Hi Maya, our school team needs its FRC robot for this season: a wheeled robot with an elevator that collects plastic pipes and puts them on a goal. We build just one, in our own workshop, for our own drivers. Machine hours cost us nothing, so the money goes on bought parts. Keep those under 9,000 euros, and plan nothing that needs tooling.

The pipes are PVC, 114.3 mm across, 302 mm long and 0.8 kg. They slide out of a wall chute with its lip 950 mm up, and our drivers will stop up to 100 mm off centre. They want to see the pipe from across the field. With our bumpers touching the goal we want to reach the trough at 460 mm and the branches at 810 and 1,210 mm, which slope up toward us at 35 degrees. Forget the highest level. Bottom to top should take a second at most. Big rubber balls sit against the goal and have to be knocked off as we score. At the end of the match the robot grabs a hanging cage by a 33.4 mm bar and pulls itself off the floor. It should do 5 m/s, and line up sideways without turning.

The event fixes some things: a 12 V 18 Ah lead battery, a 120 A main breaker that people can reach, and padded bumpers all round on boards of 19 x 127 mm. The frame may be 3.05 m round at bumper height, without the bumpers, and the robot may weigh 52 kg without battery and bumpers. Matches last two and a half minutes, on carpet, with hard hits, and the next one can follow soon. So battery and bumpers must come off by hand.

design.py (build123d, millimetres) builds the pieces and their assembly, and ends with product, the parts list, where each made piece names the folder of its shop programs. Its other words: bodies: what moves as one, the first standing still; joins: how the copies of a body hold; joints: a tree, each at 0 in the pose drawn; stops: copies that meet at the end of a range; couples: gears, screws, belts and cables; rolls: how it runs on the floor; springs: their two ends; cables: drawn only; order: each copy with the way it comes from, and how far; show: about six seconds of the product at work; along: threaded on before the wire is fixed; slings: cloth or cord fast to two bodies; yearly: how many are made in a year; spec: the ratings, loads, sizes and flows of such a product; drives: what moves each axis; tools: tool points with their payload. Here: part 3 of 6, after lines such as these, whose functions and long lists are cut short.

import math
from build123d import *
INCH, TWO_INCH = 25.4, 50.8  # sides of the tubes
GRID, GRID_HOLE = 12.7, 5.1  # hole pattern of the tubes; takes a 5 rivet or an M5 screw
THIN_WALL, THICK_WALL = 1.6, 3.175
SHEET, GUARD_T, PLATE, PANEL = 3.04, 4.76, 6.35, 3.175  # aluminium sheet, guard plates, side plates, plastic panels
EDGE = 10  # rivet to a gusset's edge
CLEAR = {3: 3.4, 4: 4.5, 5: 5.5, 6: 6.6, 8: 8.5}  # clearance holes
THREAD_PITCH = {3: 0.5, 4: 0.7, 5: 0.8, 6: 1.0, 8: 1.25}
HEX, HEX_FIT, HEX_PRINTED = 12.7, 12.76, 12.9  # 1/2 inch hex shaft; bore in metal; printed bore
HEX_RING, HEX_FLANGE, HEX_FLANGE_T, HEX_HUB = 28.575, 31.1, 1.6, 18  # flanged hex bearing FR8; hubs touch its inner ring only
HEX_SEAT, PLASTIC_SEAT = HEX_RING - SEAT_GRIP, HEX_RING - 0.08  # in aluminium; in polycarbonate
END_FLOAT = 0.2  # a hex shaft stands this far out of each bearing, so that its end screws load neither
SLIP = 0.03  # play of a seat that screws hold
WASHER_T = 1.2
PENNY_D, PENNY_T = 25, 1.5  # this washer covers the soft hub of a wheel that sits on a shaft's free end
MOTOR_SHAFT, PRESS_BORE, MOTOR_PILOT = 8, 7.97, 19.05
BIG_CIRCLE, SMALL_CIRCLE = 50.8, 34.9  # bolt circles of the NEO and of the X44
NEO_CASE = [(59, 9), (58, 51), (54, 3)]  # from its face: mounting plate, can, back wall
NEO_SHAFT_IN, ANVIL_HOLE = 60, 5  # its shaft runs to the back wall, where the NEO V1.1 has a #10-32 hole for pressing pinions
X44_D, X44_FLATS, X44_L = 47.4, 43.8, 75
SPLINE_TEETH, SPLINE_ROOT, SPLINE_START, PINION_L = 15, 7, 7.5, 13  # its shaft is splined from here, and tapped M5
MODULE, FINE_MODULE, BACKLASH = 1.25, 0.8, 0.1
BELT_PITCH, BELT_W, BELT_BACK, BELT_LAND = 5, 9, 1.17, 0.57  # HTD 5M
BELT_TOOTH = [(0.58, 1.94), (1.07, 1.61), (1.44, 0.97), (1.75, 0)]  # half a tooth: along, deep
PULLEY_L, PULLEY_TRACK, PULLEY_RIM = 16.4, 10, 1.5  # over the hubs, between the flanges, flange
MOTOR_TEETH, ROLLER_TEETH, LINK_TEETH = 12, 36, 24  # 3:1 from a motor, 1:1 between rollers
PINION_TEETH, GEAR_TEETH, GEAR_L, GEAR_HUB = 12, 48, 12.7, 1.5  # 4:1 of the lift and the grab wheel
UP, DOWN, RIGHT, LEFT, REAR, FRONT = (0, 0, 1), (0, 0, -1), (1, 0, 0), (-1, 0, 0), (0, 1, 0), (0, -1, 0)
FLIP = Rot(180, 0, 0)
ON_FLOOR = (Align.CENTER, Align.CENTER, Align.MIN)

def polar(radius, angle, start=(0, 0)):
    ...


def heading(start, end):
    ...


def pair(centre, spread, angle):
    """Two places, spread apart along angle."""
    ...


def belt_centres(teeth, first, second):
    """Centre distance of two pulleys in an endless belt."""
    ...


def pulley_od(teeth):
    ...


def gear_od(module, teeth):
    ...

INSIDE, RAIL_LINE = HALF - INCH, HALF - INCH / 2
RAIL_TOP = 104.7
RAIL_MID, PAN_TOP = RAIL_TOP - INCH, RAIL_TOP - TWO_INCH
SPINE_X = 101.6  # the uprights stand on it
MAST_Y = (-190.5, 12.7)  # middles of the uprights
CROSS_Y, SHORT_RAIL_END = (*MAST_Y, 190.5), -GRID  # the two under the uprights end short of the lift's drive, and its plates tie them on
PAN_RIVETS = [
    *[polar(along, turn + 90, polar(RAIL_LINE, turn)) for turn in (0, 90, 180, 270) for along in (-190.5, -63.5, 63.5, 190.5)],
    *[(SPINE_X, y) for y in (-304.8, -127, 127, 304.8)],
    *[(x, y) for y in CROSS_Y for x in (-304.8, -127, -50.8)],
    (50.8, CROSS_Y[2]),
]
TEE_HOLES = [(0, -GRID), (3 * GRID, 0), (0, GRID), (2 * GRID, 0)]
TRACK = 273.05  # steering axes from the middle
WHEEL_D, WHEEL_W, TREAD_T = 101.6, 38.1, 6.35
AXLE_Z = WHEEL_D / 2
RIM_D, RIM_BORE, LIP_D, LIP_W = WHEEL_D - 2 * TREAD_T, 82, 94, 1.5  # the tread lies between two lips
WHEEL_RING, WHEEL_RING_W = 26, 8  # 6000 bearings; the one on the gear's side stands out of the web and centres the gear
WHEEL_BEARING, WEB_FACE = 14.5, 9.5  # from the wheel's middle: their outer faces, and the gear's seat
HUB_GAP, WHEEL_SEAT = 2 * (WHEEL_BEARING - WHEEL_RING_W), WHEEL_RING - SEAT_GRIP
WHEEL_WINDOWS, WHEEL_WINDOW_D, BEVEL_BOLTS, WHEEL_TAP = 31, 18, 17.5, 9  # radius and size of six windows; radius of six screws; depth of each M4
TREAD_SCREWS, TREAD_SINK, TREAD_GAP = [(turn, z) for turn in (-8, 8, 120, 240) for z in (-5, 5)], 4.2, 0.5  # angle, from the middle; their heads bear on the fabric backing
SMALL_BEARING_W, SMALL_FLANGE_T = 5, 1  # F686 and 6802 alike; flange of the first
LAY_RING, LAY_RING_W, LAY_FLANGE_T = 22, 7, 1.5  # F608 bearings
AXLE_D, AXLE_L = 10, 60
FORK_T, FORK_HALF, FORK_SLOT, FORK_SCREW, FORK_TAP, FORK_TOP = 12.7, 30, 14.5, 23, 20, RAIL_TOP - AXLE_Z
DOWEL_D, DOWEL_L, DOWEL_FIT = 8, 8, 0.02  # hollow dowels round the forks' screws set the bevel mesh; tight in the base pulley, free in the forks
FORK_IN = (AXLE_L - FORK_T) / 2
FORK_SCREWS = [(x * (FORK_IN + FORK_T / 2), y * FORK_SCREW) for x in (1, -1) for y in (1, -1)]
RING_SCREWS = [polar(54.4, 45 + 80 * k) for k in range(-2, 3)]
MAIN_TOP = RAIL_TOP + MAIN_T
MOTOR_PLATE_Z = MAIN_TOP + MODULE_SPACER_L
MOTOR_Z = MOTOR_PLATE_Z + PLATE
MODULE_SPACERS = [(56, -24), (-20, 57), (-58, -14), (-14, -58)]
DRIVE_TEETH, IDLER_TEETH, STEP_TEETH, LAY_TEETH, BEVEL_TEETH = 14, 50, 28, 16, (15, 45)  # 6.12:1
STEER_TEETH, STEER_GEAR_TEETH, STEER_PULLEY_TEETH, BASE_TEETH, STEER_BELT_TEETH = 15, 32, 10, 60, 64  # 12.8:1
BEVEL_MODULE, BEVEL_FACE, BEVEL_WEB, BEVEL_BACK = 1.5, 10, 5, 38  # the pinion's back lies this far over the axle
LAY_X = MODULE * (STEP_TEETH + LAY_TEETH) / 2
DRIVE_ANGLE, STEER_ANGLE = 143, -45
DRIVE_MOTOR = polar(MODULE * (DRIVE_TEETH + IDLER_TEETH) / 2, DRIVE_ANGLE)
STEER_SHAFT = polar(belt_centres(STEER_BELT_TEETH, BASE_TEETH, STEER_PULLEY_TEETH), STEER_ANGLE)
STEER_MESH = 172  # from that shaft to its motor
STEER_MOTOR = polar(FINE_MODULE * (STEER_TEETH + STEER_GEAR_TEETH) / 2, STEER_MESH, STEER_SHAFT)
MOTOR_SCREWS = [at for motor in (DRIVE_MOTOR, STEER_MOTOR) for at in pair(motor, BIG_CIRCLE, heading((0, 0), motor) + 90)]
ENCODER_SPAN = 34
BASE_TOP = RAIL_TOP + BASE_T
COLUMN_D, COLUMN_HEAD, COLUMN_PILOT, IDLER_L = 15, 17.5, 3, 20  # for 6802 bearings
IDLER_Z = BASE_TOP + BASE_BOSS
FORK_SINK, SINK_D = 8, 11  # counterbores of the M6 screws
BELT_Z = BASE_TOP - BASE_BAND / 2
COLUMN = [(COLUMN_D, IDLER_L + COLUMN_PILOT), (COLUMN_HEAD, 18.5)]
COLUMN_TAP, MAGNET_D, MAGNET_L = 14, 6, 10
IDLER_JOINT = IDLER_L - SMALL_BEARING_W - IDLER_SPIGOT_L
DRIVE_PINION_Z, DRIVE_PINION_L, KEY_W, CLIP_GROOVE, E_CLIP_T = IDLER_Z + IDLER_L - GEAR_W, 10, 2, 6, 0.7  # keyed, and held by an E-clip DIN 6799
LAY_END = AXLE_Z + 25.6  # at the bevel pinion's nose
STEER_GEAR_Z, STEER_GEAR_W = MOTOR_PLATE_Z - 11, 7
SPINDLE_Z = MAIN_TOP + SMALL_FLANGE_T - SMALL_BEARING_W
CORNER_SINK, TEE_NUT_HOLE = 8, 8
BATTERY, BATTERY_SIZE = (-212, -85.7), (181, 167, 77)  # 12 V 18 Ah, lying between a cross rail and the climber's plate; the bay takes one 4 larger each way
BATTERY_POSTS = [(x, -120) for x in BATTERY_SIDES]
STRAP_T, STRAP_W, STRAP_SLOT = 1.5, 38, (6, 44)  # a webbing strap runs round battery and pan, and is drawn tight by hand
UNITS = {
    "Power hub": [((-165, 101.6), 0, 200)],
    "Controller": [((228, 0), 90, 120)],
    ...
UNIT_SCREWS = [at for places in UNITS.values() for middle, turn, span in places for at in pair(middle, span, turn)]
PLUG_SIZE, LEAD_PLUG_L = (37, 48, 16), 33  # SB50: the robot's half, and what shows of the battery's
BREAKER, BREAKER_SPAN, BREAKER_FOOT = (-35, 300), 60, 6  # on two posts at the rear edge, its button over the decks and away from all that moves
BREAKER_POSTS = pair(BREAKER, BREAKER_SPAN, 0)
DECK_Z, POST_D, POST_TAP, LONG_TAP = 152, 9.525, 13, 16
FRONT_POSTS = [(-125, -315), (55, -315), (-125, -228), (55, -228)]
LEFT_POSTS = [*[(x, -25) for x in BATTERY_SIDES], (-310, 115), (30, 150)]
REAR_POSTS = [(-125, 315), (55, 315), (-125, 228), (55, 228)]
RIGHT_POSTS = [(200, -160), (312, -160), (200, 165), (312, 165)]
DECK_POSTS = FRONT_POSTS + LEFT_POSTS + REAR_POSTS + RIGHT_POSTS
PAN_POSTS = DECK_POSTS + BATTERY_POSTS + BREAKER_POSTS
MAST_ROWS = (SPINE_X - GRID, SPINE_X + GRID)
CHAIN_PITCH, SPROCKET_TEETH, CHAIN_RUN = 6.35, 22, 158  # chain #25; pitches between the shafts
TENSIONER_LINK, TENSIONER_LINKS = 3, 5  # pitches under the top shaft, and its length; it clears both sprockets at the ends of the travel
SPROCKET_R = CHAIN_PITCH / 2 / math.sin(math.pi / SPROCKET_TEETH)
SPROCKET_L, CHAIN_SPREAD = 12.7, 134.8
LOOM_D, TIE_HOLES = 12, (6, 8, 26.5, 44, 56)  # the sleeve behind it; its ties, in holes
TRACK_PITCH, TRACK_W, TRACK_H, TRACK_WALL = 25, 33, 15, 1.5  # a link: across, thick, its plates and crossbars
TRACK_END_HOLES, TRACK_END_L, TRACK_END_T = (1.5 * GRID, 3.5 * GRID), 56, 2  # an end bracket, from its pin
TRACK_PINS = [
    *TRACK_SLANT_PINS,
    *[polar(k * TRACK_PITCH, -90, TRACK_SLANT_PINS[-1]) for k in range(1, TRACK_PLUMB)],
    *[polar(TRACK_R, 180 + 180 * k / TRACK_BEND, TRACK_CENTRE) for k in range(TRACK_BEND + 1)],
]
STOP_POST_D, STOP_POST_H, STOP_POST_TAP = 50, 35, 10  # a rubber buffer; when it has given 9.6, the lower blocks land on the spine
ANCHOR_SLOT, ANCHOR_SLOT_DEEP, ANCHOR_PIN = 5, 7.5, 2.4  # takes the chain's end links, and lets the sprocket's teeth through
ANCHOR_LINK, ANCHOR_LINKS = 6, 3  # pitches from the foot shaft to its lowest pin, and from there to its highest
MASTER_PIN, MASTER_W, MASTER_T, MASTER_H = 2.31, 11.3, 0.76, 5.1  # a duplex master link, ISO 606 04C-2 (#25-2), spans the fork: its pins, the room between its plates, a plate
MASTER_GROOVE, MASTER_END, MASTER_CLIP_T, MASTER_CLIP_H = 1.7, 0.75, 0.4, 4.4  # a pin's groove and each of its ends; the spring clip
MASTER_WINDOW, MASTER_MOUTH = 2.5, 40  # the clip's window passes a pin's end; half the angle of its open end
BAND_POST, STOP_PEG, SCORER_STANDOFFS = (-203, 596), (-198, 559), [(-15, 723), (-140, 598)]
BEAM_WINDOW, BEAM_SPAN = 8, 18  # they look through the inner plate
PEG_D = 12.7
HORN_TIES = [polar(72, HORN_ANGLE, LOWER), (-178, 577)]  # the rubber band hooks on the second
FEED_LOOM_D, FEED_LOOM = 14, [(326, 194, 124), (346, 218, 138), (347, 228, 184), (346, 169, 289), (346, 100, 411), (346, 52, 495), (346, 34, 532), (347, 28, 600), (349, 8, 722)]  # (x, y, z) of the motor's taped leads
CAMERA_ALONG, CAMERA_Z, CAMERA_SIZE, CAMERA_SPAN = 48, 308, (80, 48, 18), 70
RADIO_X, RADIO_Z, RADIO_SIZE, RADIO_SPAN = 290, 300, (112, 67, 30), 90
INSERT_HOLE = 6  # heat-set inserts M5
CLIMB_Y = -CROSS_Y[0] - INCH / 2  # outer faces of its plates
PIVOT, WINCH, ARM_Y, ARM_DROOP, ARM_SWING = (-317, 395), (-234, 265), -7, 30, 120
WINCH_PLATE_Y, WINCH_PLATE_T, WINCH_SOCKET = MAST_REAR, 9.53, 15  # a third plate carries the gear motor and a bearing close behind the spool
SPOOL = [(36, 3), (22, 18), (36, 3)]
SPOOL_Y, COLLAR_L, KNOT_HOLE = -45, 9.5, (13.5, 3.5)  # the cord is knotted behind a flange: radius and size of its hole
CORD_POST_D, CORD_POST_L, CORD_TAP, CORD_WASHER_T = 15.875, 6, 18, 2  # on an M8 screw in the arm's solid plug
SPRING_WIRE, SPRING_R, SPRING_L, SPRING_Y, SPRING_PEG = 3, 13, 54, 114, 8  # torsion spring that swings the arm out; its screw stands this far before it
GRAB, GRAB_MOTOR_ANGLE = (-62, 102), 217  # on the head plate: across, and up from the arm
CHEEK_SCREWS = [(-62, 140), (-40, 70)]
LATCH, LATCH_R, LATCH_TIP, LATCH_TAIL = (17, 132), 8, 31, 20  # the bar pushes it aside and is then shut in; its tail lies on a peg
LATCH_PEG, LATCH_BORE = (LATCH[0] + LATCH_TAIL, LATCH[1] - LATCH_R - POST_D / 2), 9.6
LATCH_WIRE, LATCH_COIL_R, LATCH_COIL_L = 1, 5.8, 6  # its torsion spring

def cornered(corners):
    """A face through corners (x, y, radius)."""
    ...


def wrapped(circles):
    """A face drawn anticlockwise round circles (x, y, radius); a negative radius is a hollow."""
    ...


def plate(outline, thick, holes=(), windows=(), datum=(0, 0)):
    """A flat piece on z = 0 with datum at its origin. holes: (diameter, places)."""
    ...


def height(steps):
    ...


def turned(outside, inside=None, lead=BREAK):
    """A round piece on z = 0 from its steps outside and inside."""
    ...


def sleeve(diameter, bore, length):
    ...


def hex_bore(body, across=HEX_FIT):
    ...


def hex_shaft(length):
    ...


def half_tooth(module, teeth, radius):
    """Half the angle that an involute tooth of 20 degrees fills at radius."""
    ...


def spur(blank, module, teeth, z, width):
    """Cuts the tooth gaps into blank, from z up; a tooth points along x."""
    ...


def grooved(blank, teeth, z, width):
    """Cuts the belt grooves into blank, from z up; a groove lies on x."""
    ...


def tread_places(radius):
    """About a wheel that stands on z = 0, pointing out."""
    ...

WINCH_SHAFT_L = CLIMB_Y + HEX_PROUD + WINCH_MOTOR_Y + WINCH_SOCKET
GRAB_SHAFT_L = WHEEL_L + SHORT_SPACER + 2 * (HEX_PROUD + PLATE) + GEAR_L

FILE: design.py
def make_cheek_plate():
    return plate(wrapped([(*GRAB, 19), (*CHEEK_SCREWS[1], 8), (*CHEEK_SCREWS[0], 8)]), PLATE, [(HEX_SEAT, [GRAB]), (CLEAR[5], CHEEK_SCREWS)], datum=GRAB)


def make_cheek_spacer():
    return sleeve(POST_D, 5.2, GEAR_L)


def make_cord_post():
    return sleeve(CORD_POST_D, 8.2, CORD_POST_L)


def make_grab_shaft():
    return hex_shaft(GRAB_SHAFT_L)


def make_winch_shaft():
    return hex_shaft(WINCH_SHAFT_L)


def make_spool():
    with BuildPart() as part:
        add(hex_bore(turned(SPOOL)))
        with Locations((KNOT_HOLE[0], 0)):
            Hole(KNOT_HOLE[1] / 2)
    return part.part


# ---- Bought parts
def socket_screw(size, length, head, high, key, crown=0):
    with BuildPart() as screw:
        Cylinder(head / 2, high, align=ON_FLOOR)
        chamfer(screw.edges().group_by(Axis.Z)[-1], crown or 0.1 * size)
        with Locations(FLIP):
            Cylinder(size / 2, length, align=ON_FLOOR)
        with BuildSketch(Plane.XY.offset(high)):
            RegularPolygon(key / 2, 6, major_radius=False)
        extrude(amount=-0.55 * high, mode=Mode.SUBTRACT)
    return screw.part


def cap_screw(size, length):  # ISO 4762
    head, key = {3: (5.5, 2.5), 4: (7, 3), 5: (8.5, 4), 6: (10, 5), 8: (13, 6)}[size]
    return socket_screw(size, length, head, size, key)


def button_screw(size, length):  # ISO 7380
    head, key = {3: (5.7, 2), 4: (7.6, 2.5), 5: (9.5, 3)}[size]
    return socket_screw(size, length, head, 0.55 * size, key, 0.42 * size)


def tapping_screw(size, length):
    return socket_screw(size, length, 8, 3.5, 2.5, 1.4)


def wood_screw(size, length):
    with BuildPart() as screw:
        with BuildSketch(Plane.XZ):
            Polygon((0, 0), (0, -length), (size / 2, 1.2 * size - length), (size / 2, -size / 2), (size, 0), align=None)
        revolve(axis=Axis.Z)
    return screw.part


def lock_nut():  # ISO 7040 M5
    with BuildPart() as nut:
        with BuildSketch():
            RegularPolygon(4, 6, major_radius=False)
        extrude(amount=4.7)
        Cylinder(3.7, 6.2, align=ON_FLOOR)
        Hole(2.5)
    return nut.part


def ring(outside, bore, length):
    return turned([(outside, length)], [(bore, length)], lead=0)


def stop_post():
    with BuildPart() as buffer:
        Cylinder(STOP_POST_D / 2, STOP_POST_H, align=ON_FLOOR)
        fillet(buffer.edges().group_by(Axis.Z)[-1], 2)
        with Locations(FLIP):
            Hole(4, STOP_POST_TAP)
    return buffer.part


def battery_strap():
    """Along x, round the battery on z = 0 and the pan under it."""
    half, top = BATTERY_SIZE[0] / 2, BATTERY_SIZE[2]
    held = [(-half, -SHEET), (half, -SHEET), (half, top), (-half, top)]
    with BuildPart() as strap:
        with BuildSketch(Plane.XZ):
            add(wrapped([(*at, STRAP_T) for at in held]))
            Polygon(*held, align=None, mode=Mode.SUBTRACT)
        extrude(amount=STRAP_W / 2, both=True)
        with Locations((0, 0, top)):
            Box(14, STRAP_W + 8, 5, align=ON_FLOOR)  # its buckle
    return strap.part


def e_clip():
    with BuildPart() as clip:
        add(ring(2 * CLIP_GROOVE, CLIP_GROOVE, E_CLIP_T))
        with Locations((CLIP_GROOVE, 0)):
            Box(2 * CLIP_GROOVE, 5.26, 2, mode=Mode.SUBTRACT)
    return clip.part


def tread():
    with BuildPart() as strip:
        with Locations((0, 0, LIP_W)):
            add(turned([(WHEEL_D, WHEEL_W - 2 * LIP_W)], [(RIM_D, WHEEL_W - 2 * LIP_W)]))
        with Locations((WHEEL_D / 2, 0)):
            Box(4 * TREAD_T, TREAD_GAP, 3 * WHEEL_W, mode=Mode.SUBTRACT)
        with Locations(*tread_places(WHEEL_D / 2)):
            CounterBoreHole(CLEAR[4] / 2, 4, TREAD_SINK, 2 * TREAD_T)
    return strip.part


def heat_set_insert():
    with BuildPart() as insert:
        with Locations(FLIP):
            add(ring(INSERT_HOLE, 5, 8))
    return insert.part


def rivet(grip):
    """Blind rivet 5, as set: head over z = 0, swollen end behind the grip."""
    with BuildPart() as body:
        with BuildSketch(Plane.XZ):
            Polygon((0, 0.8), (0, -grip - 5), (2.4, -grip - 5), (3.5, -grip - 1.5), (3.3, -grip), (2.5, -grip), (2.5, 0), (4.9, 0), (4.9, 0.6), (3.2, 1.6), (1.4, 1.9), (1.4, 0.8), align=None)
        revolve(axis=Axis.Z)
    return body.part


def axle_screw():
    with BuildPart() as screw:
        with Locations((0, 0, AXLE_L)):
            add(socket_screw(AXLE_D, AXLE_L, 16, 7, 5))
        with Locations(FLIP):
            add(turned([(6.25, 2.8), (8, 10.2)], lead=0))
    return screw.part


def thumb_screw(size, length, head):
    with BuildPart() as screw:
        add(turned(head))
        with Locations(FLIP):
            Cylinder(size / 2, length, align=ON_FLOOR)
    return screw.part


def tee_nut():
    return flanged(TEE_NUT_HOLE + 0.05, 6, 10.7, 19, 1.3)


def staple():
    with BuildPart() as wire:
        with Locations((0, 0, -3.4)):
            Box(11.4, 0.75, 8)
        with Locations((0, 0, -4)):
            Box(10.2, 0.75, 8, mode=Mode.SUBTRACT)
    return wire.part


COLLAR_SCREW = Location(Plane((3, 10.5, COLLAR_L / 2), z_dir=RIGHT))  # across the slit


def shaft_collar():
    with BuildPart() as collar:
        add(hex_bore(ring(28.6, 10, COLLAR_L), HEX))
        with Locations((0, 10, 0)):
            Box(1, 10, 3 * COLLAR_L, mode=Mode.SUBTRACT)
        with Locations(COLLAR_SCREW):
            Cylinder(3, 10, align=ON_FLOOR, mode=Mode.SUBTRACT)
            Cylinder(CLEAR[3] / 2, 6, mode=Mode.SUBTRACT)
            Cylinder(1.5, 30, mode=Mode.SUBTRACT)
    return collar.part


def flanged(outside, bore, length, flange, rim):
    """Its flange stands on z = 0 and its body hangs below."""
    with BuildPart() as part:
        with Locations((0, 0, -length)):
            add(turned([(outside, length), (flange, rim)], [(bore, length + rim)], lead=0))
    return part.part


def hex_inner_ring():
    return hex_bore(flanged(21.6, 10, PLATE, 21.7, HEX_FLANGE_T))


def motor_case(steps, circle, pilot=MOTOR_PILOT, bore=MOTOR_SHAFT + 0.1, flats=0):
    """Hangs under its face z = 0, with two M5 on the bolt circle."""
    with BuildPart() as case:
        with Locations(FLIP):
            add(turned(steps, lead=1))
        Cylinder(pilot / 2, 2.5, align=ON_FLOOR)
        if flats:
            with Locations((0, flats / 2 + 10), (0, -flats / 2 - 10)):
                Box(80, 20, 200, mode=Mode.SUBTRACT)
        with Locations((0, 0, 2.5)):
            Hole(bore / 2, 27.6)
        with Locations(*pair((0, 0), circle, 0)):
            Hole(2.5, 9)
    return case.part


def neo_case():
    with BuildPart() as case:
        add(motor_case(NEO_CASE, BIG_CIRCLE))
        Hole((MOTOR_SHAFT + 0.1) / 2, NEO_SHAFT_IN + 0.1)
        Hole(ANVIL_HOLE / 2)
    return case.part


def motor_shaft(length):
    with BuildPart() as shaft:
        with Locations((0, 0, -NEO_SHAFT_IN)):
            add(turned([(MOTOR_SHAFT, NEO_SHAFT_IN + length)]))
    return shaft.part


def spline(play=0):
    with BuildSketch(mode=Mode.PRIVATE) as section:
        flanks = ((SPLINE_ROOT, -0.35), (MOTOR_SHAFT - 0.1, -0.15), (MOTOR_SHAFT - 0.1, 0.15), (SPLINE_ROOT, 0.35))
        Polygon(*[polar((d + play) / 2, 360 * (k + share) / SPLINE_TEETH) for k in range(SPLINE_TEETH) for d, share in flanks], align=None)
    return section.sketch


X44_SHAFT = SPLINE_START + PINION_L - END_FLOAT


def x44_shaft():
    with BuildPart() as shaft:
        with Locations((0, 0, -25)):
            Cylinder(MOTOR_SHAFT / 2, 25 + SPLINE_START, align=ON_FLOOR)
        extrude(spline(), amount=X44_SHAFT, dir=UP)
        with Locations((0, 0, X44_SHAFT)):
            Hole(2.5, 10)
    return shaft.part


def splined(body):
    with BuildPart() as part:
        add(body)
        extrude(spline(SLIP), amount=PINION_L, dir=UP, mode=Mode.SUBTRACT)
    return part.part


def drive_shaft():
    seat = MOTOR_Z - DRIVE_PINION_Z - DRIVE_PINION_L
    with BuildPart() as shaft:
        with Locations((0, 0, -25)):
            add(turned([(MOTOR_SHAFT, 28), (10, seat - 3), (MOTOR_SHAFT, DRIVE_PINION_L), (CLIP_GROOVE, E_CLIP_T + 0.05), (MOTOR_SHAFT, 1.2)], lead=0.2))
        with Locations((MOTOR_SHAFT / 2 - 0.2, 0, seat)):
            Box(KEY_W, KEY_W, DRIVE_PINION_L, align=ON_FLOOR)
    return shaft.part


def x44_case():
    return motor_case([(X44_D, 8), (X44_D - 1.4, 44), (X44_D, 20), (X44_D - 6, X44_L - 72)], SMALL_CIRCLE, flats=X44_FLATS)


def winch_output():
    with BuildPart() as socket:
        with Locations((0, 0, -25)):
            Cylinder(10, 27.5, align=ON_FLOOR)
        with BuildSketch(Plane.XY.offset(-WINCH_SOCKET)):
            RegularPolygon(HEX_FIT / 2, 6, major_radius=False)
        extrude(amount=20, mode=Mode.SUBTRACT)
    return socket.part


def pinion(module, teeth, width, bore):
    return spur(ring(gear_od(module, teeth), bore, width), module, teeth, 0, width)


def drive_pinion():
    with BuildPart() as gear:
        add(pinion(MODULE, DRIVE_TEETH, DRIVE_PINION_L, MOTOR_SHAFT + SLIP))
        with Locations((MOTOR_SHAFT / 2, 0)):
            Box(KEY_W, KEY_W + SLIP, 3 * DRIVE_PINION_L, mode=Mode.SUBTRACT)
    return gear.part


def x44_pinion():
    return splined(pinion(MODULE, PINION_TEETH, PINION_L, 5))


def motor_pulley(teeth, bore, track=PULLEY_TRACK, rim=PULLEY_RIM):
    flange = (pulley_od(teeth) + 4, rim)
    return grooved(turned([flange, (pulley_od(teeth), track), flange], [(bore, track + 2 * rim)], lead=0), teeth, rim, track)


def x44_pulley():
    return splined(motor_pulley(MOTOR_TEETH, 5))


def bevel(teeth, mate, back, first_gap=0):
    """Straight bevel gear under its apex at the origin. back: (radius, z) from the toe round to the heel."""
    cone, reach = math.atan2(teeth, mate), BEVEL_MODULE * math.hypot(teeth, mate) / 2
    along, out = Vector(math.sin(cone), 0, -math.cos(cone)), Vector(math.cos(cone), 0, math.sin(cone))
    toe, virtual = 1 - BEVEL_FACE / reach, teeth / math.cos(cone)
    corners = [(along * reach + out * BEVEL_MODULE * lift) * share for lift, share in ((-1.6, 1), (1, 1), (1, toe), (-1.6, toe))]
    radius = BEVEL_MODULE * virtual / 2
    flank = [polar(r, 180 / virtual - half_tooth(BEVEL_MODULE, virtual, r) + 2 / virtual) for r in (radius + BEVEL_MODULE * lift for lift in (-1.25, -0.3, 0.5, 1.35))]
    section = [along * reach + out * (x - radius) + Vector(0, way * y, 0) for way in (1, -1) for x, y in flank[::way]]
    gap = Solid.make_loft([Wire.make_polygon([at * share for at in section]) for share in (toe - 0.05, 1.02)], ruled=True)
    with BuildPart() as gear:
        with BuildSketch(Plane.XZ):
            Polygon(*[(at.X, at.Z) for at in corners], *back, align=None)
        revolve(axis=Axis.Z)
        with PolarLocations(0, teeth, first_gap):
            add(gap, mode=Mode.SUBTRACT)
    return gear.part


def bevel_pinion():
    nose = AXLE_Z - LAY_END
    return bevel(*BEVEL_TEETH, [(5.5, nose), (PRESS_BORE / 2, nose), (PRESS_BORE / 2, -BEVEL_BACK), (8, -BEVEL_BACK)])


def bevel_gear():
    seat, bore = WEB_FACE - LAY_X, (WHEEL_RING + DOWEL_FIT) / 2
    with BuildPart() as gear:
        add(bevel(*BEVEL_TEETH[::-1], [(21.5, seat + BEVEL_WEB), (bore, seat + BEVEL_WEB), (bore, seat), (24, seat), (32, seat + 2)], 90))
        with PolarLocations(BEVEL_BOLTS, 6):
            Hole(CLEAR[4] / 2)
    return gear.part


def compliant_wheel(diameter, width, spokes):
    rim, hub = diameter / 2 - 2 - diameter / 40, 9 + diameter / 14
    with BuildPart() as wheel:
        add(hex_bore(turned([(diameter, width)], lead=0.8), HEX))
        with BuildSketch() as window:
            add(cornered([(*polar(r, way * (180 / spokes - math.degrees(1.3 / r))), 1) for r, way in ((hub, -1), (rim, -1), (rim, 1), (hub, 1))]))
        with PolarLocations(0, spokes):
            add(extrude(window.sketch, amount=width, dir=UP, mode=Mode.PRIVATE), mode=Mode.SUBTRACT)
    return wheel.part


def belt_lie(teeth, first, second, angle):
    """Radii, lean, straight run, and where a tooth falls if the first pulley has a groove at angle 0 and the second lies toward angle."""
    r1, r2, centres = first * BELT_PITCH / math.tau, second * BELT_PITCH / math.tau, belt_centres(teeth, first, second)
    lean = math.asin((r1 - r2) / centres)
    return r1, r2, centres, lean, centres * math.cos(lean), (math.radians(90 + angle) - lean) * r1 % BELT_PITCH


def pulley_turn(teeth, first, second, angle):
    _, r2, _, lean, run, phase = belt_lie(teeth, first, second, angle)
    return angle + 90 - math.degrees(lean + (phase - run) / r2)


def belt(teeth, first, second, angle):
    """From a pulley at the origin to one toward angle, centred on z = 0."""
    r1, r2, centres, lean, run, phase = belt_lie(teeth, first, second, angle)
    far, top, wrap = polar(centres, angle), angle + 90 - math.degrees(lean), r2 * (math.pi - 2 * lean)

    def point(s, out):
        s %= teeth * BELT_PITCH
        if s < run:
            return polar(s, top - 90, polar(r1 + out, top))
        if s < run + wrap:
            return polar(r2 + out, top - math.degrees((s - run) / r2), far)
        bottom = top - math.degrees(wrap / r2)
        if s < 2 * run + wrap:
            return polar(s - run - wrap, bottom - 90, polar(r2 + out, bottom, far))
        return polar(r1 + out, bottom - math.degrees((s - 2 * run - wrap) / r1))

    tooth = [(-u, deep) for u, deep in BELT_TOOTH[::-1]] + BELT_TOOTH
    with BuildPart() as part:
        with BuildSketch():
            add(wrapped([(0, 0, r1 + BELT_BACK), (*far, r2 + BELT_BACK)]))
            Polygon(*[point(phase + k * BELT_PITCH + u, -BELT_LAND - deep) for k in range(teeth) for u, deep in tooth][::-1], align=None, mode=Mode.SUBTRACT)
        extrude(amount=BELT_W / 2, both=True)
    return part.part


def sprocket():
    with BuildPart() as part:
        with BuildSketch():
            Circle(SPROCKET_R + 1.6)
            with PolarLocations(SPROCKET_R, SPROCKET_TEETH):
                Circle(1.72, mode=Mode.SUBTRACT)
                Polygon((-0.5, 1.6), (-0.5, -1.6), (2, -2.7), (2, 2.7), align=None, mode=Mode.SUBTRACT)
        extrude(amount=1.4, both=True)
        Cylinder(15, SPROCKET_L)
    return hex_bore(part.part)


def chain_link(inner):
    with BuildPart() as link:
        for z in (1.55, -2.4) if inner else (2.45, -3.21):
            with BuildSketch(Plane.XY.offset(z)):
                SlotCenterToCenter(CHAIN_PITCH, 5.9 if inner else 5.1)
            extrude(amount=0.85 if inner else 0.76)
        with GridLocations(CHAIN_PITCH, 0, 2, 1):
            Cylinder(*((1.65, 3.1) if inner else (1.15, 7.9)))
            if inner:
                Hole(1.2)
    return link.part.solid()


def master_link():
    """Two grooved pins riveted into a plate, a loose plate, and a spring clip that lies in both grooves with its open end toward x."""
    half, seat = MASTER_W / 2, (CHAIN_PITCH / 2, 0)
    pin = [(MASTER_PIN, MASTER_END), (MASTER_GROOVE, MASTER_CLIP_T + 0.05), (MASTER_PIN, MASTER_W + 2 * MASTER_T + MASTER_END)]
    with BuildPart() as link:
        with BuildSketch(Plane.XY.offset(half)):
            SlotCenterToCenter(CHAIN_PITCH, MASTER_H)
        extrude(amount=MASTER_T)
        with Locations((0, 0, half + MASTER_T + MASTER_END - height(pin))), GridLocations(CHAIN_PITCH, 0, 2, 1):
            add(turned(pin, lead=0.3))
    with BuildPart() as cover:
        with BuildSketch(Plane.XY.offset(-half)):
            SlotCenterToCenter(CHAIN_PITCH, MASTER_H)
        extrude(amount=-MASTER_T)
        with GridLocations(CHAIN_PITCH, 0, 2, 1):
            Hole((MASTER_PIN + SLIP) / 2)
    with BuildPart() as clip:
        with BuildSketch(Plane.XY.offset(-half - MASTER_T)):
            SlotCenterToCenter(CHAIN_PITCH, MASTER_CLIP_H)
            SlotCenterToCenter(CHAIN_PITCH, MASTER_GROOVE, mode=Mode.SUBTRACT)
            Circle(MASTER_WINDOW / 2, mode=Mode.SUBTRACT)
            Polygon(seat, polar(MASTER_CLIP_H, -MASTER_MOUTH, seat), polar(MASTER_CLIP_H, MASTER_MOUTH, seat), align=None, mode=Mode.SUBTRACT)
        extrude(amount=-MASTER_CLIP_T)
    return [built.part.solid() for built in (link, cover, clip)]


def chain():
    """Round the foot sprocket at the origin and the top one on y. Two master links through the anchor close it on the right, a tensioner lies high on the left."""
    span, half = CHAIN_RUN * CHAIN_PITCH, SPROCKET_TEETH // 2
    side = [(SPROCKET_R, k * CHAIN_PITCH) for k in range(CHAIN_RUN)] + [polar(SPROCKET_R, 180 * k / half, (0, span)) for k in range(half)]
    pins = [Vector(x, y) for x, y in side] + [Vector(-x, span - y) for x, y in side]
    links, tensioner, long = [chain_link(False), chain_link(True)], len(side) + TENSIONER_LINK, TENSIONER_LINKS * CHAIN_PITCH
    places = [Location((a + b) / 2, (0, 0, heading((a.X, a.Y), (b.X, b.Y)))) for a, b in zip(pins, pins[1:] + pins[:1])]
    with BuildPart() as turnbuckle:
        Box(long + 5.9, 7, 7.9)
        with GridLocations(long, 0, 2, 1):
            Box(10, 7, ANCHOR_SLOT, mode=Mode.SUBTRACT)  # forked ends
            Cylinder(1.15, 7.9)
    gaps = [*range(ANCHOR_LINK, ANCHOR_LINK + ANCHOR_LINKS), *range(tensioner, tensioner + TENSIONER_LINKS)]
    ends = [solid.moved(at) for solid in master_link() for at in (places[ANCHOR_LINK], places[ANCHOR_LINK + ANCHOR_LINKS - 1] * Rot(0, 0, 180))]
    return Part(Compound([links[k % 2].moved(at) for k, at in enumerate(places) if k not in gaps] + ends + [turnbuckle.part.solid().moved(places[tensioner + TENSIONER_LINKS // 2])]).wrapped)


def track_link(inner):
    half = TRACK_W / 2 - inner * (TRACK_WALL + 0.1)
    with BuildPart() as link:
        for z in (half - TRACK_WALL, -half):
            with BuildSketch(Plane.XY.offset(z)):
                SlotCenterToCenter(TRACK_PITCH, TRACK_H)
            extrude(amount=TRACK_WALL)
        with GridLocations(0, TRACK_H - TRACK_WALL, 1, 2):
            Box(TRACK_PITCH - TRACK_H - 1, TRACK_WALL, 2 * half)
        with GridLocations(TRACK_PITCH, 0, 2, 1):
            if inner:
                with Locations((0, 0, half), FLIP * Pos(0, 0, half)):
                    Cylinder(2.5, TRACK_W / 2 - half, align=ON_FLOOR)
            else:
                Hole(2.55)
    return link.part.solid()


def energy_chain():
    links = [track_link(True), track_link(False)]
    places = [Location(polar(TRACK_PITCH / 2, heading(a, b), a), heading(a, b)) for a, b in zip(TRACK_PINS, TRACK_PINS[1:])]
    return Part(Compound([links[k % 2].moved(at) for k, at in enumerate(places)]).wrapped)


def energy_chain_end():
    """Its pin lies on z; its back, toward -x, runs along y."""
    with BuildPart() as bracket:
        for z in (TRACK_W / 2 - TRACK_WALL, -TRACK_W / 2):
            with BuildSketch(Plane.XY.offset(z)):
                Circle(TRACK_H / 2)
                Rectangle(TRACK_H, TRACK_END_L, align=(Align.CENTER, Align.MIN))
                Circle(2.55, mode=Mode.SUBTRACT)
            extrude(amount=TRACK_WALL)
        with Locations((-TRACK_H / 2, TRACK_END_L)):
            Box(TRACK_END_T, TRACK_END_L - EDGE, TRACK_W, align=(Align.MIN, Align.MAX, Align.CENTER))
        with Locations(*[Plane((0, along, 0), z_dir=LEFT) for along in TRACK_END_HOLES]):
            Hole(GRID_HOLE / 2)
    return bracket.part


def cable_tie():
    """Round a square tube on z and the sleeve on its +y side."""
    held = [(x * INCH / 2, y * INCH / 2, 0.01) for x, y in ((-1, 1), (-1, -1), (1, -1), (1, 1))] + [(0, (INCH + LOOM_D) / 2 + 0.3, LOOM_D / 2 + 0.1)]
    with BuildPart() as tie:
        add(plate(wrapped([(x, y, r + 1.2) for x, y, r in held]), 4.8, windows=[wrapped(held)]))
        with Locations((-INCH / 2 + 2, -INCH / 2 - 3.1, 2.4)):
            Box(7, 5, 7.6)
    return tie.part


def loom_tie():
    with BuildPart() as tie:
        add(ring(FEED_LOOM_D + 2.4, FEED_LOOM_D, 4.8))
        with Locations((FEED_LOOM_D / 2 + 2.6, 0, 2.4)):
            Box(5, 7, 7.6)
    return tie.part

def rubber_band():
    posts = [(0, 0, PEG_D / 2), (HORN_TIES[1][0] - BAND_POST[0], HORN_TIES[1][1] - BAND_POST[1], POST_D / 2)]
    return plate(wrapped([(x, y, r + 1.5) for x, y, r in posts]), 12, windows=[wrapped(posts)])


SPRING_LEG = math.degrees(math.asin((4.25 + SPRING_WIRE / 2) / SPRING_R))  # beside its screw's head


def arm_spring():
    with BuildPart() as spring:
        add(ring(2 * SPRING_R + SPRING_WIRE + 0.2, 2 * SPRING_R - SPRING_WIRE - 0.2, SPRING_L))
        with Locations((0, SPRING_R)):
            Cylinder(SPRING_WIRE / 2, CLIMB_Y - SPRING_Y, align=ON_FLOOR)
        with Locations(Pos(*polar(SPRING_R, ARM_DROOP - 90 + SPRING_LEG)) * FLIP):
            Cylinder(SPRING_WIRE / 2, SPRING_PEG + 5, align=ON_FLOOR)
    return spring.part


LATCH_LEGS = [(-14, -LATCH_R - LATCH_WIRE / 2), polar(26, heading(LATCH, LATCH_PEG) - math.degrees(math.asin((POST_D + LATCH_WIRE) / 2 / math.dist(LATCH, LATCH_PEG))))]


def latch_spring():
    """One leg hooks over the latch's edge, the other lies on the peg."""
    with BuildPart() as spring:
        add(ring(2 * LATCH_COIL_R + LATCH_WIRE + 0.2, 2 * LATCH_COIL_R - LATCH_WIRE - 0.2, LATCH_COIL_L))
        for tip, z in zip(LATCH_LEGS, (0.6, LATCH_COIL_L - 0.6)):
            way = heading((0, 0), tip)
            with Locations(Plane((*polar(LATCH_COIL_R, way), z), z_dir=(*polar(1, way), 0))):
                Cylinder(LATCH_WIRE / 2 - 0.01, math.hypot(*tip) - LATCH_COIL_R, align=ON_FLOOR)
        with Locations((*LATCH_LEGS[0], -4)):
            Cylinder(LATCH_WIRE / 2, 5.2, align=ON_FLOOR)
    return spring.part


def unit(size, span, raised=(), sunk=(), thread=4, corner=3, depth=9):
    """A cased unit on z = 0 with two tapped holes under it. raised, sunk: (x, y, length, width, height) on its top."""
    with BuildPart() as case:
        with BuildSketch():
            RectangleRounded(size[0], size[1], corner)
        extrude(amount=size[2])
        for blocks, way, mode in ((raised, 1, Mode.ADD), (sunk, -1, Mode.SUBTRACT)):
            for x, y, length, width, high in blocks:
                with Locations((x, y, size[2] + way * high / 2)):
                    Box(length, width, high, mode=mode)
        if span is not None:
            with Locations(*[Pos(*at) * FLIP for at in pair((0, 0), span, 0)[: 1 + bool(span)]]):
                Hole(thread / 2, depth)
    return case.part


def battery():
    with BuildPart() as case:
        add(unit(BATTERY_SIZE, None))
        with Locations(*[(x * (BATTERY_SIZE[0] / 2 - 14), -BATTERY_SIZE[1] / 2 + 8, BATTERY_SIZE[2]) for x in (-1, 1)]):
            Box(24, 20, 44, mode=Mode.SUBTRACT)  # wells of the posts
            with Locations((0, 4, -12)):
                Box(12, 13, 3)
    return case.part


def power_hub():
    fuses = [(-60 + 16 * k, y, 6, 20, 12) for k in range(10) for y in (-18, 18)]
    return unit((225, 111, 26), UNITS["Power hub"][0][2], fuses + [(12, y, 164, 16, 6) for y in (-45, 45)] + [(-97, y, 22, 22, 10) for y in (-16, 16)] + [(103, 0, 14, 52, 6)])


def controller():
    return unit((143, 88, 28), UNITS["Controller"][0][2], [(-10, 0, 70, 40, 5), (56, -26, 18, 14, 5)], [(0, y, 100, 8, 7) for y in (-35, 35)] + [(56, y, 14, 14, 12) for y in (0, 22)])


def main_breaker():
    with BuildPart() as case:
        add(unit((74, 48, 28), None, [(0, 0, 12, 12, 12), (-26, 14, 7, 7, 12), (26, -14, 7, 7, 12)]))
        with Locations(*[(*at, 28) for at in pair((0, 0), BREAKER_SPAN, 0)]):
            CounterBoreHole(CLEAR[5] / 2, 5, 28 - BREAKER_FOOT)
    return case.part


def beam_sensor():
    with BuildPart() as case:
        add(unit((26, 18, 12), BEAM_SPAN, thread=3, depth=7))
        with Locations(FLIP):
            Hole(3, 1)  # lens
    return case.part


def camera():
    fins = [(x, 0, 1.6, 30, 1.5) for x in range(-28, 29, 4) if not -24 < x < 8]
    with BuildPart() as case:
        add(unit(CAMERA_SIZE, None, [(-19, 3, 4, 14, 0.6)], fins))
        with Locations((-4, 3, CAMERA_SIZE[2])):
            Cylinder(7, 3)
            Cylinder(4.5, 4, mode=Mode.SUBTRACT)  # lens
        with Locations(*[(x, 0, CAMERA_SIZE[2]) for x in (-CAMERA_SPAN / 2, CAMERA_SPAN / 2)]):
            CounterBoreHole(2.25, 4.2, CAMERA_SIZE[2] - 8)
    return case.part


def radio():
    with BuildPart() as case:
        add(unit(RADIO_SIZE, None, sunk=[(x, 0, 3, 54, 3) for x in range(-32, 33, 8)]))
        with Locations(*[(x, 0, RADIO_SIZE[2]) for x in (-RADIO_SPAN / 2, RADIO_SPAN / 2)]):
            CounterBoreHole(2.25, 4.2, RADIO_SIZE[2] - 8)
    return case.part


def encoder():
    with BuildPart() as case:
        add(unit((44, 23, 4), None, [(0, 0, 24, 21, 7)], corner=8))
        with GridLocations(ENCODER_SPAN, 0, 2, 1):
            Hole(CLEAR[3] / 2)
    return case.part


def lamp_body():
    with BuildPart() as body:
        with Locations((0, 0, -22)):
            add(turned([(22, 22), (30, 24)], lead=1))
    return body.part


def lamp_lens():
    with BuildPart() as lens:
        Cylinder(14.5, 32, align=ON_FLOOR)
        fillet(lens.edges().group_by(Axis.Z)[-1], 9)
    return lens.part


# ---- Where each copy lies, and what it moves with
PIECES, PLACES, BODIES = {}, {}, {"frame": []}
ALU, HARD_ALU, SHEET_ALU, GEAR_STEEL = "aluminium 6061-T6", "aluminium 7075-T6", "aluminium 5052-H32", "alloy steel 42CrMo4"
BARE, BLACK, WHITE, SMOKED, BLUE, DARK_STEEL = "aluminium", "black plastic", "#d9d9d4 plastic", "#1b1a17 plastic", "#1450ad fabric", "blackened steel"
ANODISED = "black anodised"


def every(name, share=None, shares=4):
    """Names of a piece's copies, or of one equal share of them."""
    names = [f"{name}-{k + 1}" for k in range(len(PLACES[name]))]
    return names if share is None else names[share * len(names) // shares : (share + 1) * len(names) // shares]


def piece(name, entry, places, body):
    PIECES[name], PLACES[name] = entry, places if isinstance(places, list) else [places]
    bodies = body if isinstance(body, list) else [body]
    for share, carrier in enumerate(bodies):
        if carrier:
            BODIES.setdefault(carrier, []).extend(every(name, share, len(bodies)))


def made(name, material, finish, places, body=None, shape=None, **words):
    piece(name, {"folder": (shape or name).lower().replace(" ", "_"), "material": material, "finish": finish, **words}, places, body)


def bought(name, sold_as, places, body=None, **words):
    piece(name, {"bought": sold_as, **words}, places, body)


def screws(name, size, places, body=None):
    """Without a lock nut they are set with thread locker; near polycarbonate, which that cracks, they have a nylon patch."""
    bought(name, size, places, body, finish=DARK_STEEL)


def thumb_screws(name, size, length, grams, places):
    thread = {"male": True, "d": size, "pitch": THREAD_PITCH[size], "from": [0, 0, 0], "to": [0, 0, -length]}
    bought(name, f"knurled thumb screw M{size} x {length}", places, material="steel", finish=DARK_STEEL, grams=grams, threads=[thread])


def rivets(name, grip, places, body=None, metal="aluminium"):
    length = 2 * math.ceil(grip / 2) + 4
    bought(name, f"blind rivet 5 x {length}, dome, {metal}", places, body, material=metal, finish=metal, grams={"aluminium": 1.1, "steel": 3}[metal], set=True)
    GRIPS[name] = grip


def bearings(name, sold_as, places, outer, inner, grams=None):
    for k, (part, body) in enumerate((("outer", outer), ("inner", inner))):
        bought(f"{name} {part} ring", sold_as, places, body, **({"material": "bearing steel", "finish": "steel", "grams": grams[k]} if grams else {}))


def hex_bearings(name, places, outer, inner):
    bearings(name, "flanged ball bearing FR8ZZ, 12.7 hex bore x 28.575 x 7.94", places, outer, inner, (10, 9))


def washers(name, places, body):
    bought(name, "large washer M5, 5.3 x 15 x 1.2", places, body, material="steel", finish=DARK_STEEL, grams=1.4)


def shaft_ends(name, places, body):
    """The screw draws the washer onto the shaft's end."""
    washers(f"{name} washer", places, body)
    screws(f"{name} screw", "ISO7380 M5x12", [at * Pos(0, 0, WASHER_T) for at in places], body)


def overhung_ends(name, wheel_end, bearing_end, body):
    """The same for a shaft with a soft wheel on its free end, which a penny washer keeps on."""
    bought(f"{name} wheel washer", f"penny washer M5, 5.3 x {PENNY_D} x {PENNY_T}", wheel_end, body, material="steel", finish=DARK_STEEL, grams=5.5)
    washers(f"{name} shaft washer", bearing_end, body)
    screws(f"{name} shaft screw", "ISO7380 M5x12", [wheel_end * Pos(0, 0, PENNY_T), bearing_end * Pos(0, 0, WASHER_T)], body)


def tapped(size, places, depth=9, way=-1):
    return [{"male": False, "d": size, "pitch": THREAD_PITCH[size], "from": [x, y, 0], "to": [x, y, way * depth]} for x, y in places]


def motors(name, sold_as, grams, circle, places, outer, inner):
    bought(f"{name} motor", sold_as, places, outer, material="aluminium", finish=ANODISED, grams=grams - 20, threads=tapped(5, pair((0, 0), circle, 0)))
    bought(f"{name} rotor", sold_as, places, inner, material="steel", finish="steel", grams=20)


def clocked(rotor, wheel):
    """Turns each rotor so that its spline or key lies in its wheel."""
    PLACES[rotor] = [Location(Plane(at.position, x_dir=hub.x_axis.direction, z_dir=at.z_axis.direction)) for at, hub in zip(PLACES[rotor], PLACES[wheel])]


def splined_on(name, wheel, body):
    """The wheel lies on the end of the X44's spline, and a screw holds it there."""
    clocked(f"{name} rotor", wheel)
    PIECES[f"{name} rotor"]["threads"] = [{"male": False, "d": 5, "pitch": THREAD_PITCH[5], "from": [0, 0, X44_SHAFT], "to": [0, 0, X44_SHAFT - 10]}]
    screws(f"{name} rotor screw", "ISO7380 M5x8", [at * Pos(0, 0, SPLINE_START + PINION_L) for at in PLACES[f"{name} rotor"]], body)


def belts(name, teeth, places, body=None):
    bought(name, f"timing belt HTD 5M, 9 wide, endless, {teeth * BELT_PITCH} long, {teeth} teeth", places, body, material="rubber", finish="black rubber", grams=round(0.153 * teeth, 1))


def wheels(name, diameter, finish, grams, places, body):
    bought(name, f"compliant wheel {diameter}, 35A, 12.7 hex bore", places, body, material="TPE", finish=finish, grams=grams)


def side(x, at=(0, 0)):
    """Looking from the right: (y, z) of the robot, with its own z along x."""
    return Location(Plane((x, *at), x_dir=REAR, z_dir=RIGHT))


def front(y, at=(0, 0)):
    """Looking from the front: (x, z) of the robot, with its own z toward the front."""
    return Location(Plane((at[0], y, at[1]), x_dir=RIGHT, z_dir=FRONT))


def over(frame, points, z=0):
    return [frame * Pos(*at, z) for at in points]


def under(frame, points, z=0):
    return [frame * Pos(*at, z) * FLIP for at in points]


def spin(angle):
    return Rot(0, 0, angle)


def meshed(angle, turn, teeth, mate):
    """Turn of a gear of mate teeth that lies toward angle from one of teeth at turn."""
    return angle + 180 + (180 - (turn - angle) * teeth) / mate


def corners(frames, places):
    return [frame * at for frame in frames for at in (places if isinstance(places, list) else [places])]


GRIPS, HOME = {}, Location()
X44 = "brushless servo motor Kraken X44, 12 V, 7530 rpm, 4.05 N m stall, with controller and encoder"
X44_PINION, X44_PULLEY = "motor pinion module 1.25, 12 teeth, spline bore 8, hardened", "timing pulley HTD 5M, 12 teeth, flanged, spline bore 8"
SB50, PLUG_RED = "two-pole battery connector SB50, mated pair, 120 A", "#b3261e plastic"

TEES = [Pos(x, y, RAIL_TOP) * spin(turn) for x, y, turn in ((SPINE_X, -RAIL_LINE, 90), (SPINE_X, RAIL_LINE, -90), (-RAIL_LINE, CROSS_Y[1], 0), (MAST_ROWS[0], CROSS_Y[2], 180))]
made("Belly pan", ALU, BARE, Pos(0, 0, PAN_TOP - SHEET))
made("Rail", ALU, BARE, [spin(turn) * Pos(-INSIDE, RAIL_LINE, RAIL_MID) for turn in (0, 90, 180, 270)])
made("Spine", ALU, BARE, Pos(SPINE_X, -INSIDE, RAIL_MID) * spin(90))
made("Cross rail", ALU, BARE, Pos(-INSIDE, CROSS_Y[2], RAIL_MID))
made("Short cross rail", ALU, BARE, [Pos(-INSIDE, y, RAIL_MID) for y in MAST_Y])
rivets("Pan rivet", SHEET + THICK_WALL, under(HOME, PAN_RIVETS, PAN_TOP - SHEET))
made("Tee gusset", ALU, BARE, TEES)
rivets("Tee rivet", SHEET + THICK_WALL, corners(TEES, over(HOME, TEE_HOLES, SHEET)))
for name, sold_as, finish, grams in (
    ("Power hub", "power distribution hub 12 V, CAN: twenty channels with breakers (14 of 40 A, 6 of 5 A) and four with 10 A fuses", BLACK, 600),
    ("Controller", "robot controller roboRIO 2, 12 V, CAN, Ethernet, digital inputs, signal lamp output", "#8c8f92 plastic", 330),
    ("Battery plug", SB50, PLUG_RED, 30),
    ("Gyro", "inertial sensor Pigeon 2, 12 V, CAN", BLACK, 30),
    ("Steering controller", "brushless motor controller SPARK MAX, 12 V 60 A, CAN", BLACK, 113),
):
    bought(name, sold_as, [Pos(*at, PAN_TOP) * spin(turn) for at, turn, _ in UNITS[name]], material="ABS", finish=finish, grams=grams, threads=tapped(4, pair((0, 0), UNITS[name][0][2], 0), way=1))
screws("Unit screw", "ISO7380 M4x10", under(HOME, UNIT_SCREWS, PAN_TOP - SHEET))
bought("Battery", "sealed lead battery 12 V 18 Ah", Pos(*BATTERY, PAN_TOP), material="ABS", finish="dark grey plastic", grams=5800)
bought("Battery lead plug", SB50, PLACES["Battery plug"][0] * Pos(0, -(PLUG_SIZE[1] + LEAD_PLUG_L) / 2), material="ABS", finish=PLUG_RED, grams=30)  # pulls out by hand, and stays with the battery
bought("Battery strap", "webbing strap 38 wide, 700 long, with cam buckle", Pos(*BATTERY, PAN_TOP), material="fabric", finish="black fabric", grams=40)
made("Deck post", ALU, BARE, over(HOME, DECK_POSTS, PAN_TOP))
made("Battery post", ALU, BARE, over(HOME, BATTERY_POSTS, PAN_TOP), shape="Deck post")
made("Breaker post", ALU, BARE, over(HOME, BREAKER_POSTS, PAN_TOP), shape="Deck post")
screws("Post screw", "ISO7380 M5x12", under(HOME, PAN_POSTS, PAN_TOP - SHEET))
bought("Main breaker", "main circuit breaker 120 A with stop button", Pos(*BREAKER, DECK_Z), material="ABS", finish=BLACK, grams=110)
screws("Breaker screw", "ISO4762 M5x16", over(HOME, BREAKER_POSTS, DECK_Z + BREAKER_FOOT))
made("Front deck", "PC", SMOKED, Pos(*FRONT_POSTS[0], DECK_Z))
made("Left deck", "PC", SMOKED, Pos(*LEFT_POSTS[0], DECK_Z))
made("Rear deck", "PC", SMOKED, Pos(*REAR_POSTS[0], DECK_Z))
made("Right deck", "PC", SMOKED, Pos(*RIGHT_POSTS[0], DECK_Z))
screws("Deck screw", "ISO7380 M5x12", over(HOME, FRONT_POSTS + REAR_POSTS + RIGHT_POSTS, DECK_Z + PANEL))
thumb_screws("Deck thumb screw", 5, 12, 11, over(HOME, LEFT_POSTS, DECK_Z + PANEL))

# Swerve modules: the plates are turned with their corner, the forks all point ahead
CORNERS = ["rear right", "rear left", "front left", "front right"]
MODULES = [spin(90 * k) * Pos(TRACK, TRACK) for k in range(4)]
FORKS = [Pos(at.position) for at in MODULES]
AXLES = [at * side(0, (0, AXLE_Z)) for at in FORKS]
FORK, WHEEL, LAY, IDLER, DRIVE_ROTOR, SPINDLE, STEER_ROTOR = ([f"{corner} {what}" for corner in CORNERS] for what in ("fork", "wheel", "lay shaft", "idler", "drive rotor", "spindle", "steering rotor"))
STEER_BELT = (STEER_BELT_TEETH, BASE_TEETH, STEER_PULLEY_TEETH, STEER_ANGLE)
STEER_RIM = 0.7  # flanges of the small pulley


def motor_place(at):
    return Pos(*at, MOTOR_Z) * spin(heading((0, 0), at) + 90) * FLIP


made("Main plate", ALU, BARE, corners(MODULES, Pos(0, 0, RAIL_TOP)))
bearings("Steering bearing", "thin section bearing 88.9 x 101.6 x 6.35, four-point, 7 kN", corners(FORKS, Pos(0, 0, RAIL_TOP)), None, FORK, (40, 37))
screws("Bearing screw", "ISO7380 M5x6", corners(MODULES, under(HOME, RING_SCREWS, RAIL_TOP)))
made("Base pulley", ALU, ANODISED, corners(FORKS, Pos(0, 0, RAIL_TOP)), FORK)
bearings("Lay bearing", "flanged ball bearing F608ZZ, 8 x 22 x 7", corners(FORKS, [Pos(LAY_X, 0, RAIL_TOP) * FLIP, Pos(LAY_X, 0, BASE_TOP)]), FORK, LAY, (10, 3))
made("Lay shaft", GEAR_STEEL, DARK_STEEL, corners(FORKS, Pos(LAY_X, 0, LAY_END) * spin(meshed(0, 0, STEP_TEETH, LAY_TEETH))), LAY)
made("Lay spacer", ALU, BARE, corners(FORKS, Pos(LAY_X, 0, RAIL_TOP + LAY_RING_W - LAY_FLANGE_T)), LAY)
made("Pinion spacer", ALU, BARE, corners(FORKS, Pos(LAY_X, 0, AXLE_Z + BEVEL_BACK)), LAY)
bought("Bevel pinion", "straight bevel gear module 1.5, 15 teeth, press-fit bore 8, hardened", corners(FORKS, Pos(LAY_X, 0, AXLE_Z) * FLIP), LAY, material="steel", finish=DARK_STEEL, grams=20)
bought("Pinion washer", "ISO7089 M4", corners(FORKS, Pos(LAY_X, 0, LAY_END) * FLIP), LAY)
screws("Pinion screw", "ISO7380 M4x8", corners(FORKS, Pos(LAY_X, 0, LAY_END - 0.8) * FLIP), LAY)
made("Step gear", GEAR_STEEL, DARK_STEEL, corners(FORKS, Pos(0, 0, IDLER_Z)), IDLER)
made("Idler gear", GEAR_STEEL, DARK_STEEL, corners(MODULES, Pos(0, 0, IDLER_Z + IDLER_JOINT) * spin(DRIVE_ANGLE)), IDLER)
bearings("Idler bearing", "BEARING 6802", corners(FORKS, [Pos(0, 0, IDLER_Z + z) for z in (0, IDLER_L - SMALL_BEARING_W)]), IDLER, FORK)
made("Idler spacer", ALU, BARE, corners(FORKS, Pos(0, 0, IDLER_Z + SMALL_BEARING_W)), FORK)
made("Centre column", ALU, BARE, corners(FORKS, Pos(0, 0, IDLER_Z - COLUMN_PILOT)), FORK)
screws("Column screw", "ISO4762 M6x20", corners(FORKS, Pos(0, 0, RAIL_TOP + FORK_SINK) * FLIP), FORK)
bought("Encoder magnet", f"encoder magnet {MAGNET_D} x {MAGNET_L}, neodymium N35, magnetised across its diameter", corners(FORKS, Pos(0, 0, IDLER_Z - COLUMN_PILOT + height(COLUMN) - MAGNET_L)), FORK, material="neodymium magnet", finish="nickel", grams=2.1)
made("Tapped fork", ALU, BARE, corners(AXLES, Pos(0, 0, FORK_IN)), FORK)
made("Plain fork", ALU, BARE, corners(AXLES, Pos(0, 0, -FORK_IN - FORK_T)), FORK)
bought("Fork dowel", "hollow dowel 8 x 6.2 x 8, hardened and ground", corners(FORKS, over(HOME, FORK_SCREWS, RAIL_TOP - DOWEL_L / 2)), FORK, material="hardened steel", finish="steel", grams=1.2)
screws("Fork screw", "ISO4762 M6x30", corners(FORKS, over(HOME, FORK_SCREWS, BASE_TOP - FORK_SINK)), FORK)
bought("Axle", "shoulder screw 10 x 60, M8, ISO 7379, 12.9", corners(AXLES, Pos(0, 0, FORK_IN) * FLIP), FORK, material="alloy steel 12.9", finish=DARK_STEEL, grams=51, threads=[{"male": True, "d": 8, "pitch": 1.25, "from": [0, 0, -2.8], "to": [0, 0, -13]}])
made("Wheel spacer", ALU, BARE, corners(AXLES, [Pos(0, 0, WHEEL_BEARING), Pos(0, 0, -FORK_IN)]), FORK)
made("Hub spacer", ALU, BARE, corners(AXLES, Pos(0, 0, -HUB_GAP / 2)), FORK)
made("Wheel", ALU, BARE, corners(AXLES, Pos(0, 0, -WHEEL_W / 2)), WHEEL)
bought("Tread", "nitrile tread strip on fabric backing, 6.35 x 35, for a wheel 101.6, punched", corners(AXLES, Pos(0, 0, -WHEEL_W / 2)), WHEEL, material="rubber NBR", finish="black rubber", grams=62)
screws("Tread screw", "ISO7380 M4x10", corners(PLACES["Tread"], tread_places(WHEEL_D / 2 - TREAD_SINK)), WHEEL)
bearings("Wheel bearing", "BEARING 6000", corners(AXLES, [Pos(0, 0, WHEEL_BEARING - WHEEL_RING_W), Pos(0, 0, -WHEEL_BEARING)]), WHEEL, FORK)
bought("Bevel gear", "straight bevel gear module 1.5, 45 teeth, six bolt holes, hardened", corners(AXLES, Pos(0, 0, LAY_X)), WHEEL, material="steel", finish=DARK_STEEL, grams=140)
screws("Bevel screw", "ISO7380 M4x12", corners(AXLES, over(HOME, [polar(BEVEL_BOLTS, 60 * k) for k in range(6)], WEB_FACE + BEVEL_WEB)), WHEEL)
bearings("Spindle bearing", "flanged ball bearing F686ZZ, 6 x 13 x 5", corners(MODULES, [Pos(*STEER_SHAFT, MAIN_TOP), Pos(*STEER_SHAFT, MOTOR_PLATE_Z) * FLIP]), None, SPINDLE, (2.3, 0.7))
made("Steering spindle", "steel C45", "steel", corners(MODULES, Pos(*STEER_SHAFT, SPINDLE_Z)), SPINDLE)
bought("Steering pulley", "timing pulley HTD 5M, 10 teeth, flanged, bore 8", corners(MODULES, Pos(*STEER_SHAFT, BELT_Z - BELT_W / 2 - 0.1 - STEER_RIM) * spin(pulley_turn(*STEER_BELT))), SPINDLE, material="aluminium", finish=BARE, grams=4)
made("Steering gear", HARD_ALU, BARE, corners(MODULES, Pos(*STEER_SHAFT, STEER_GEAR_Z) * spin(STEER_MESH)), SPINDLE)
belts("Steering belt", STEER_BELT_TEETH, corners(MODULES, Pos(0, 0, BELT_Z)))
made("Module spacer", ALU, BARE, corners(MODULES, over(HOME, MODULE_SPACERS, MAIN_TOP)))
made("Motor plate", ALU, BARE, corners(MODULES, Pos(0, 0, MOTOR_PLATE_Z)))
screws("Spacer screw", "ISO4762 M5x60", corners(MODULES, over(HOME, MODULE_SPACERS, MOTOR_Z)))
motors("Drive", "brushless motor NEO Vortex with docked SPARK Flex controller, 12 V, 6784 rpm, 3.6 N m stall", 580, BIG_CIRCLE, corners(MODULES, motor_place(DRIVE_MOTOR)), None, DRIVE_ROTOR)
motors("Steering", "brushless motor NEO with Hall sensors, 12 V, 5676 rpm, 2.6 N m stall", 425, BIG_CIRCLE, corners(MODULES, motor_place(STEER_MOTOR)), None, STEER_ROTOR)
screws("Module motor screw", "ISO7380 M5x12", corners(MODULES, under(HOME, MOTOR_SCREWS, MOTOR_PLATE_Z)))
bought("Drive pinion", "motor pinion module 1.25, 14 teeth, bore 8 with keyway 2, hardened", corners(MODULES, Pos(*DRIVE_MOTOR, DRIVE_PINION_Z) * spin(meshed(DRIVE_ANGLE, DRIVE_ANGLE, IDLER_TEETH, DRIVE_TEETH))), DRIVE_ROTOR, material="steel", finish="steel", grams=15)
clocked("Drive rotor", "Drive pinion")
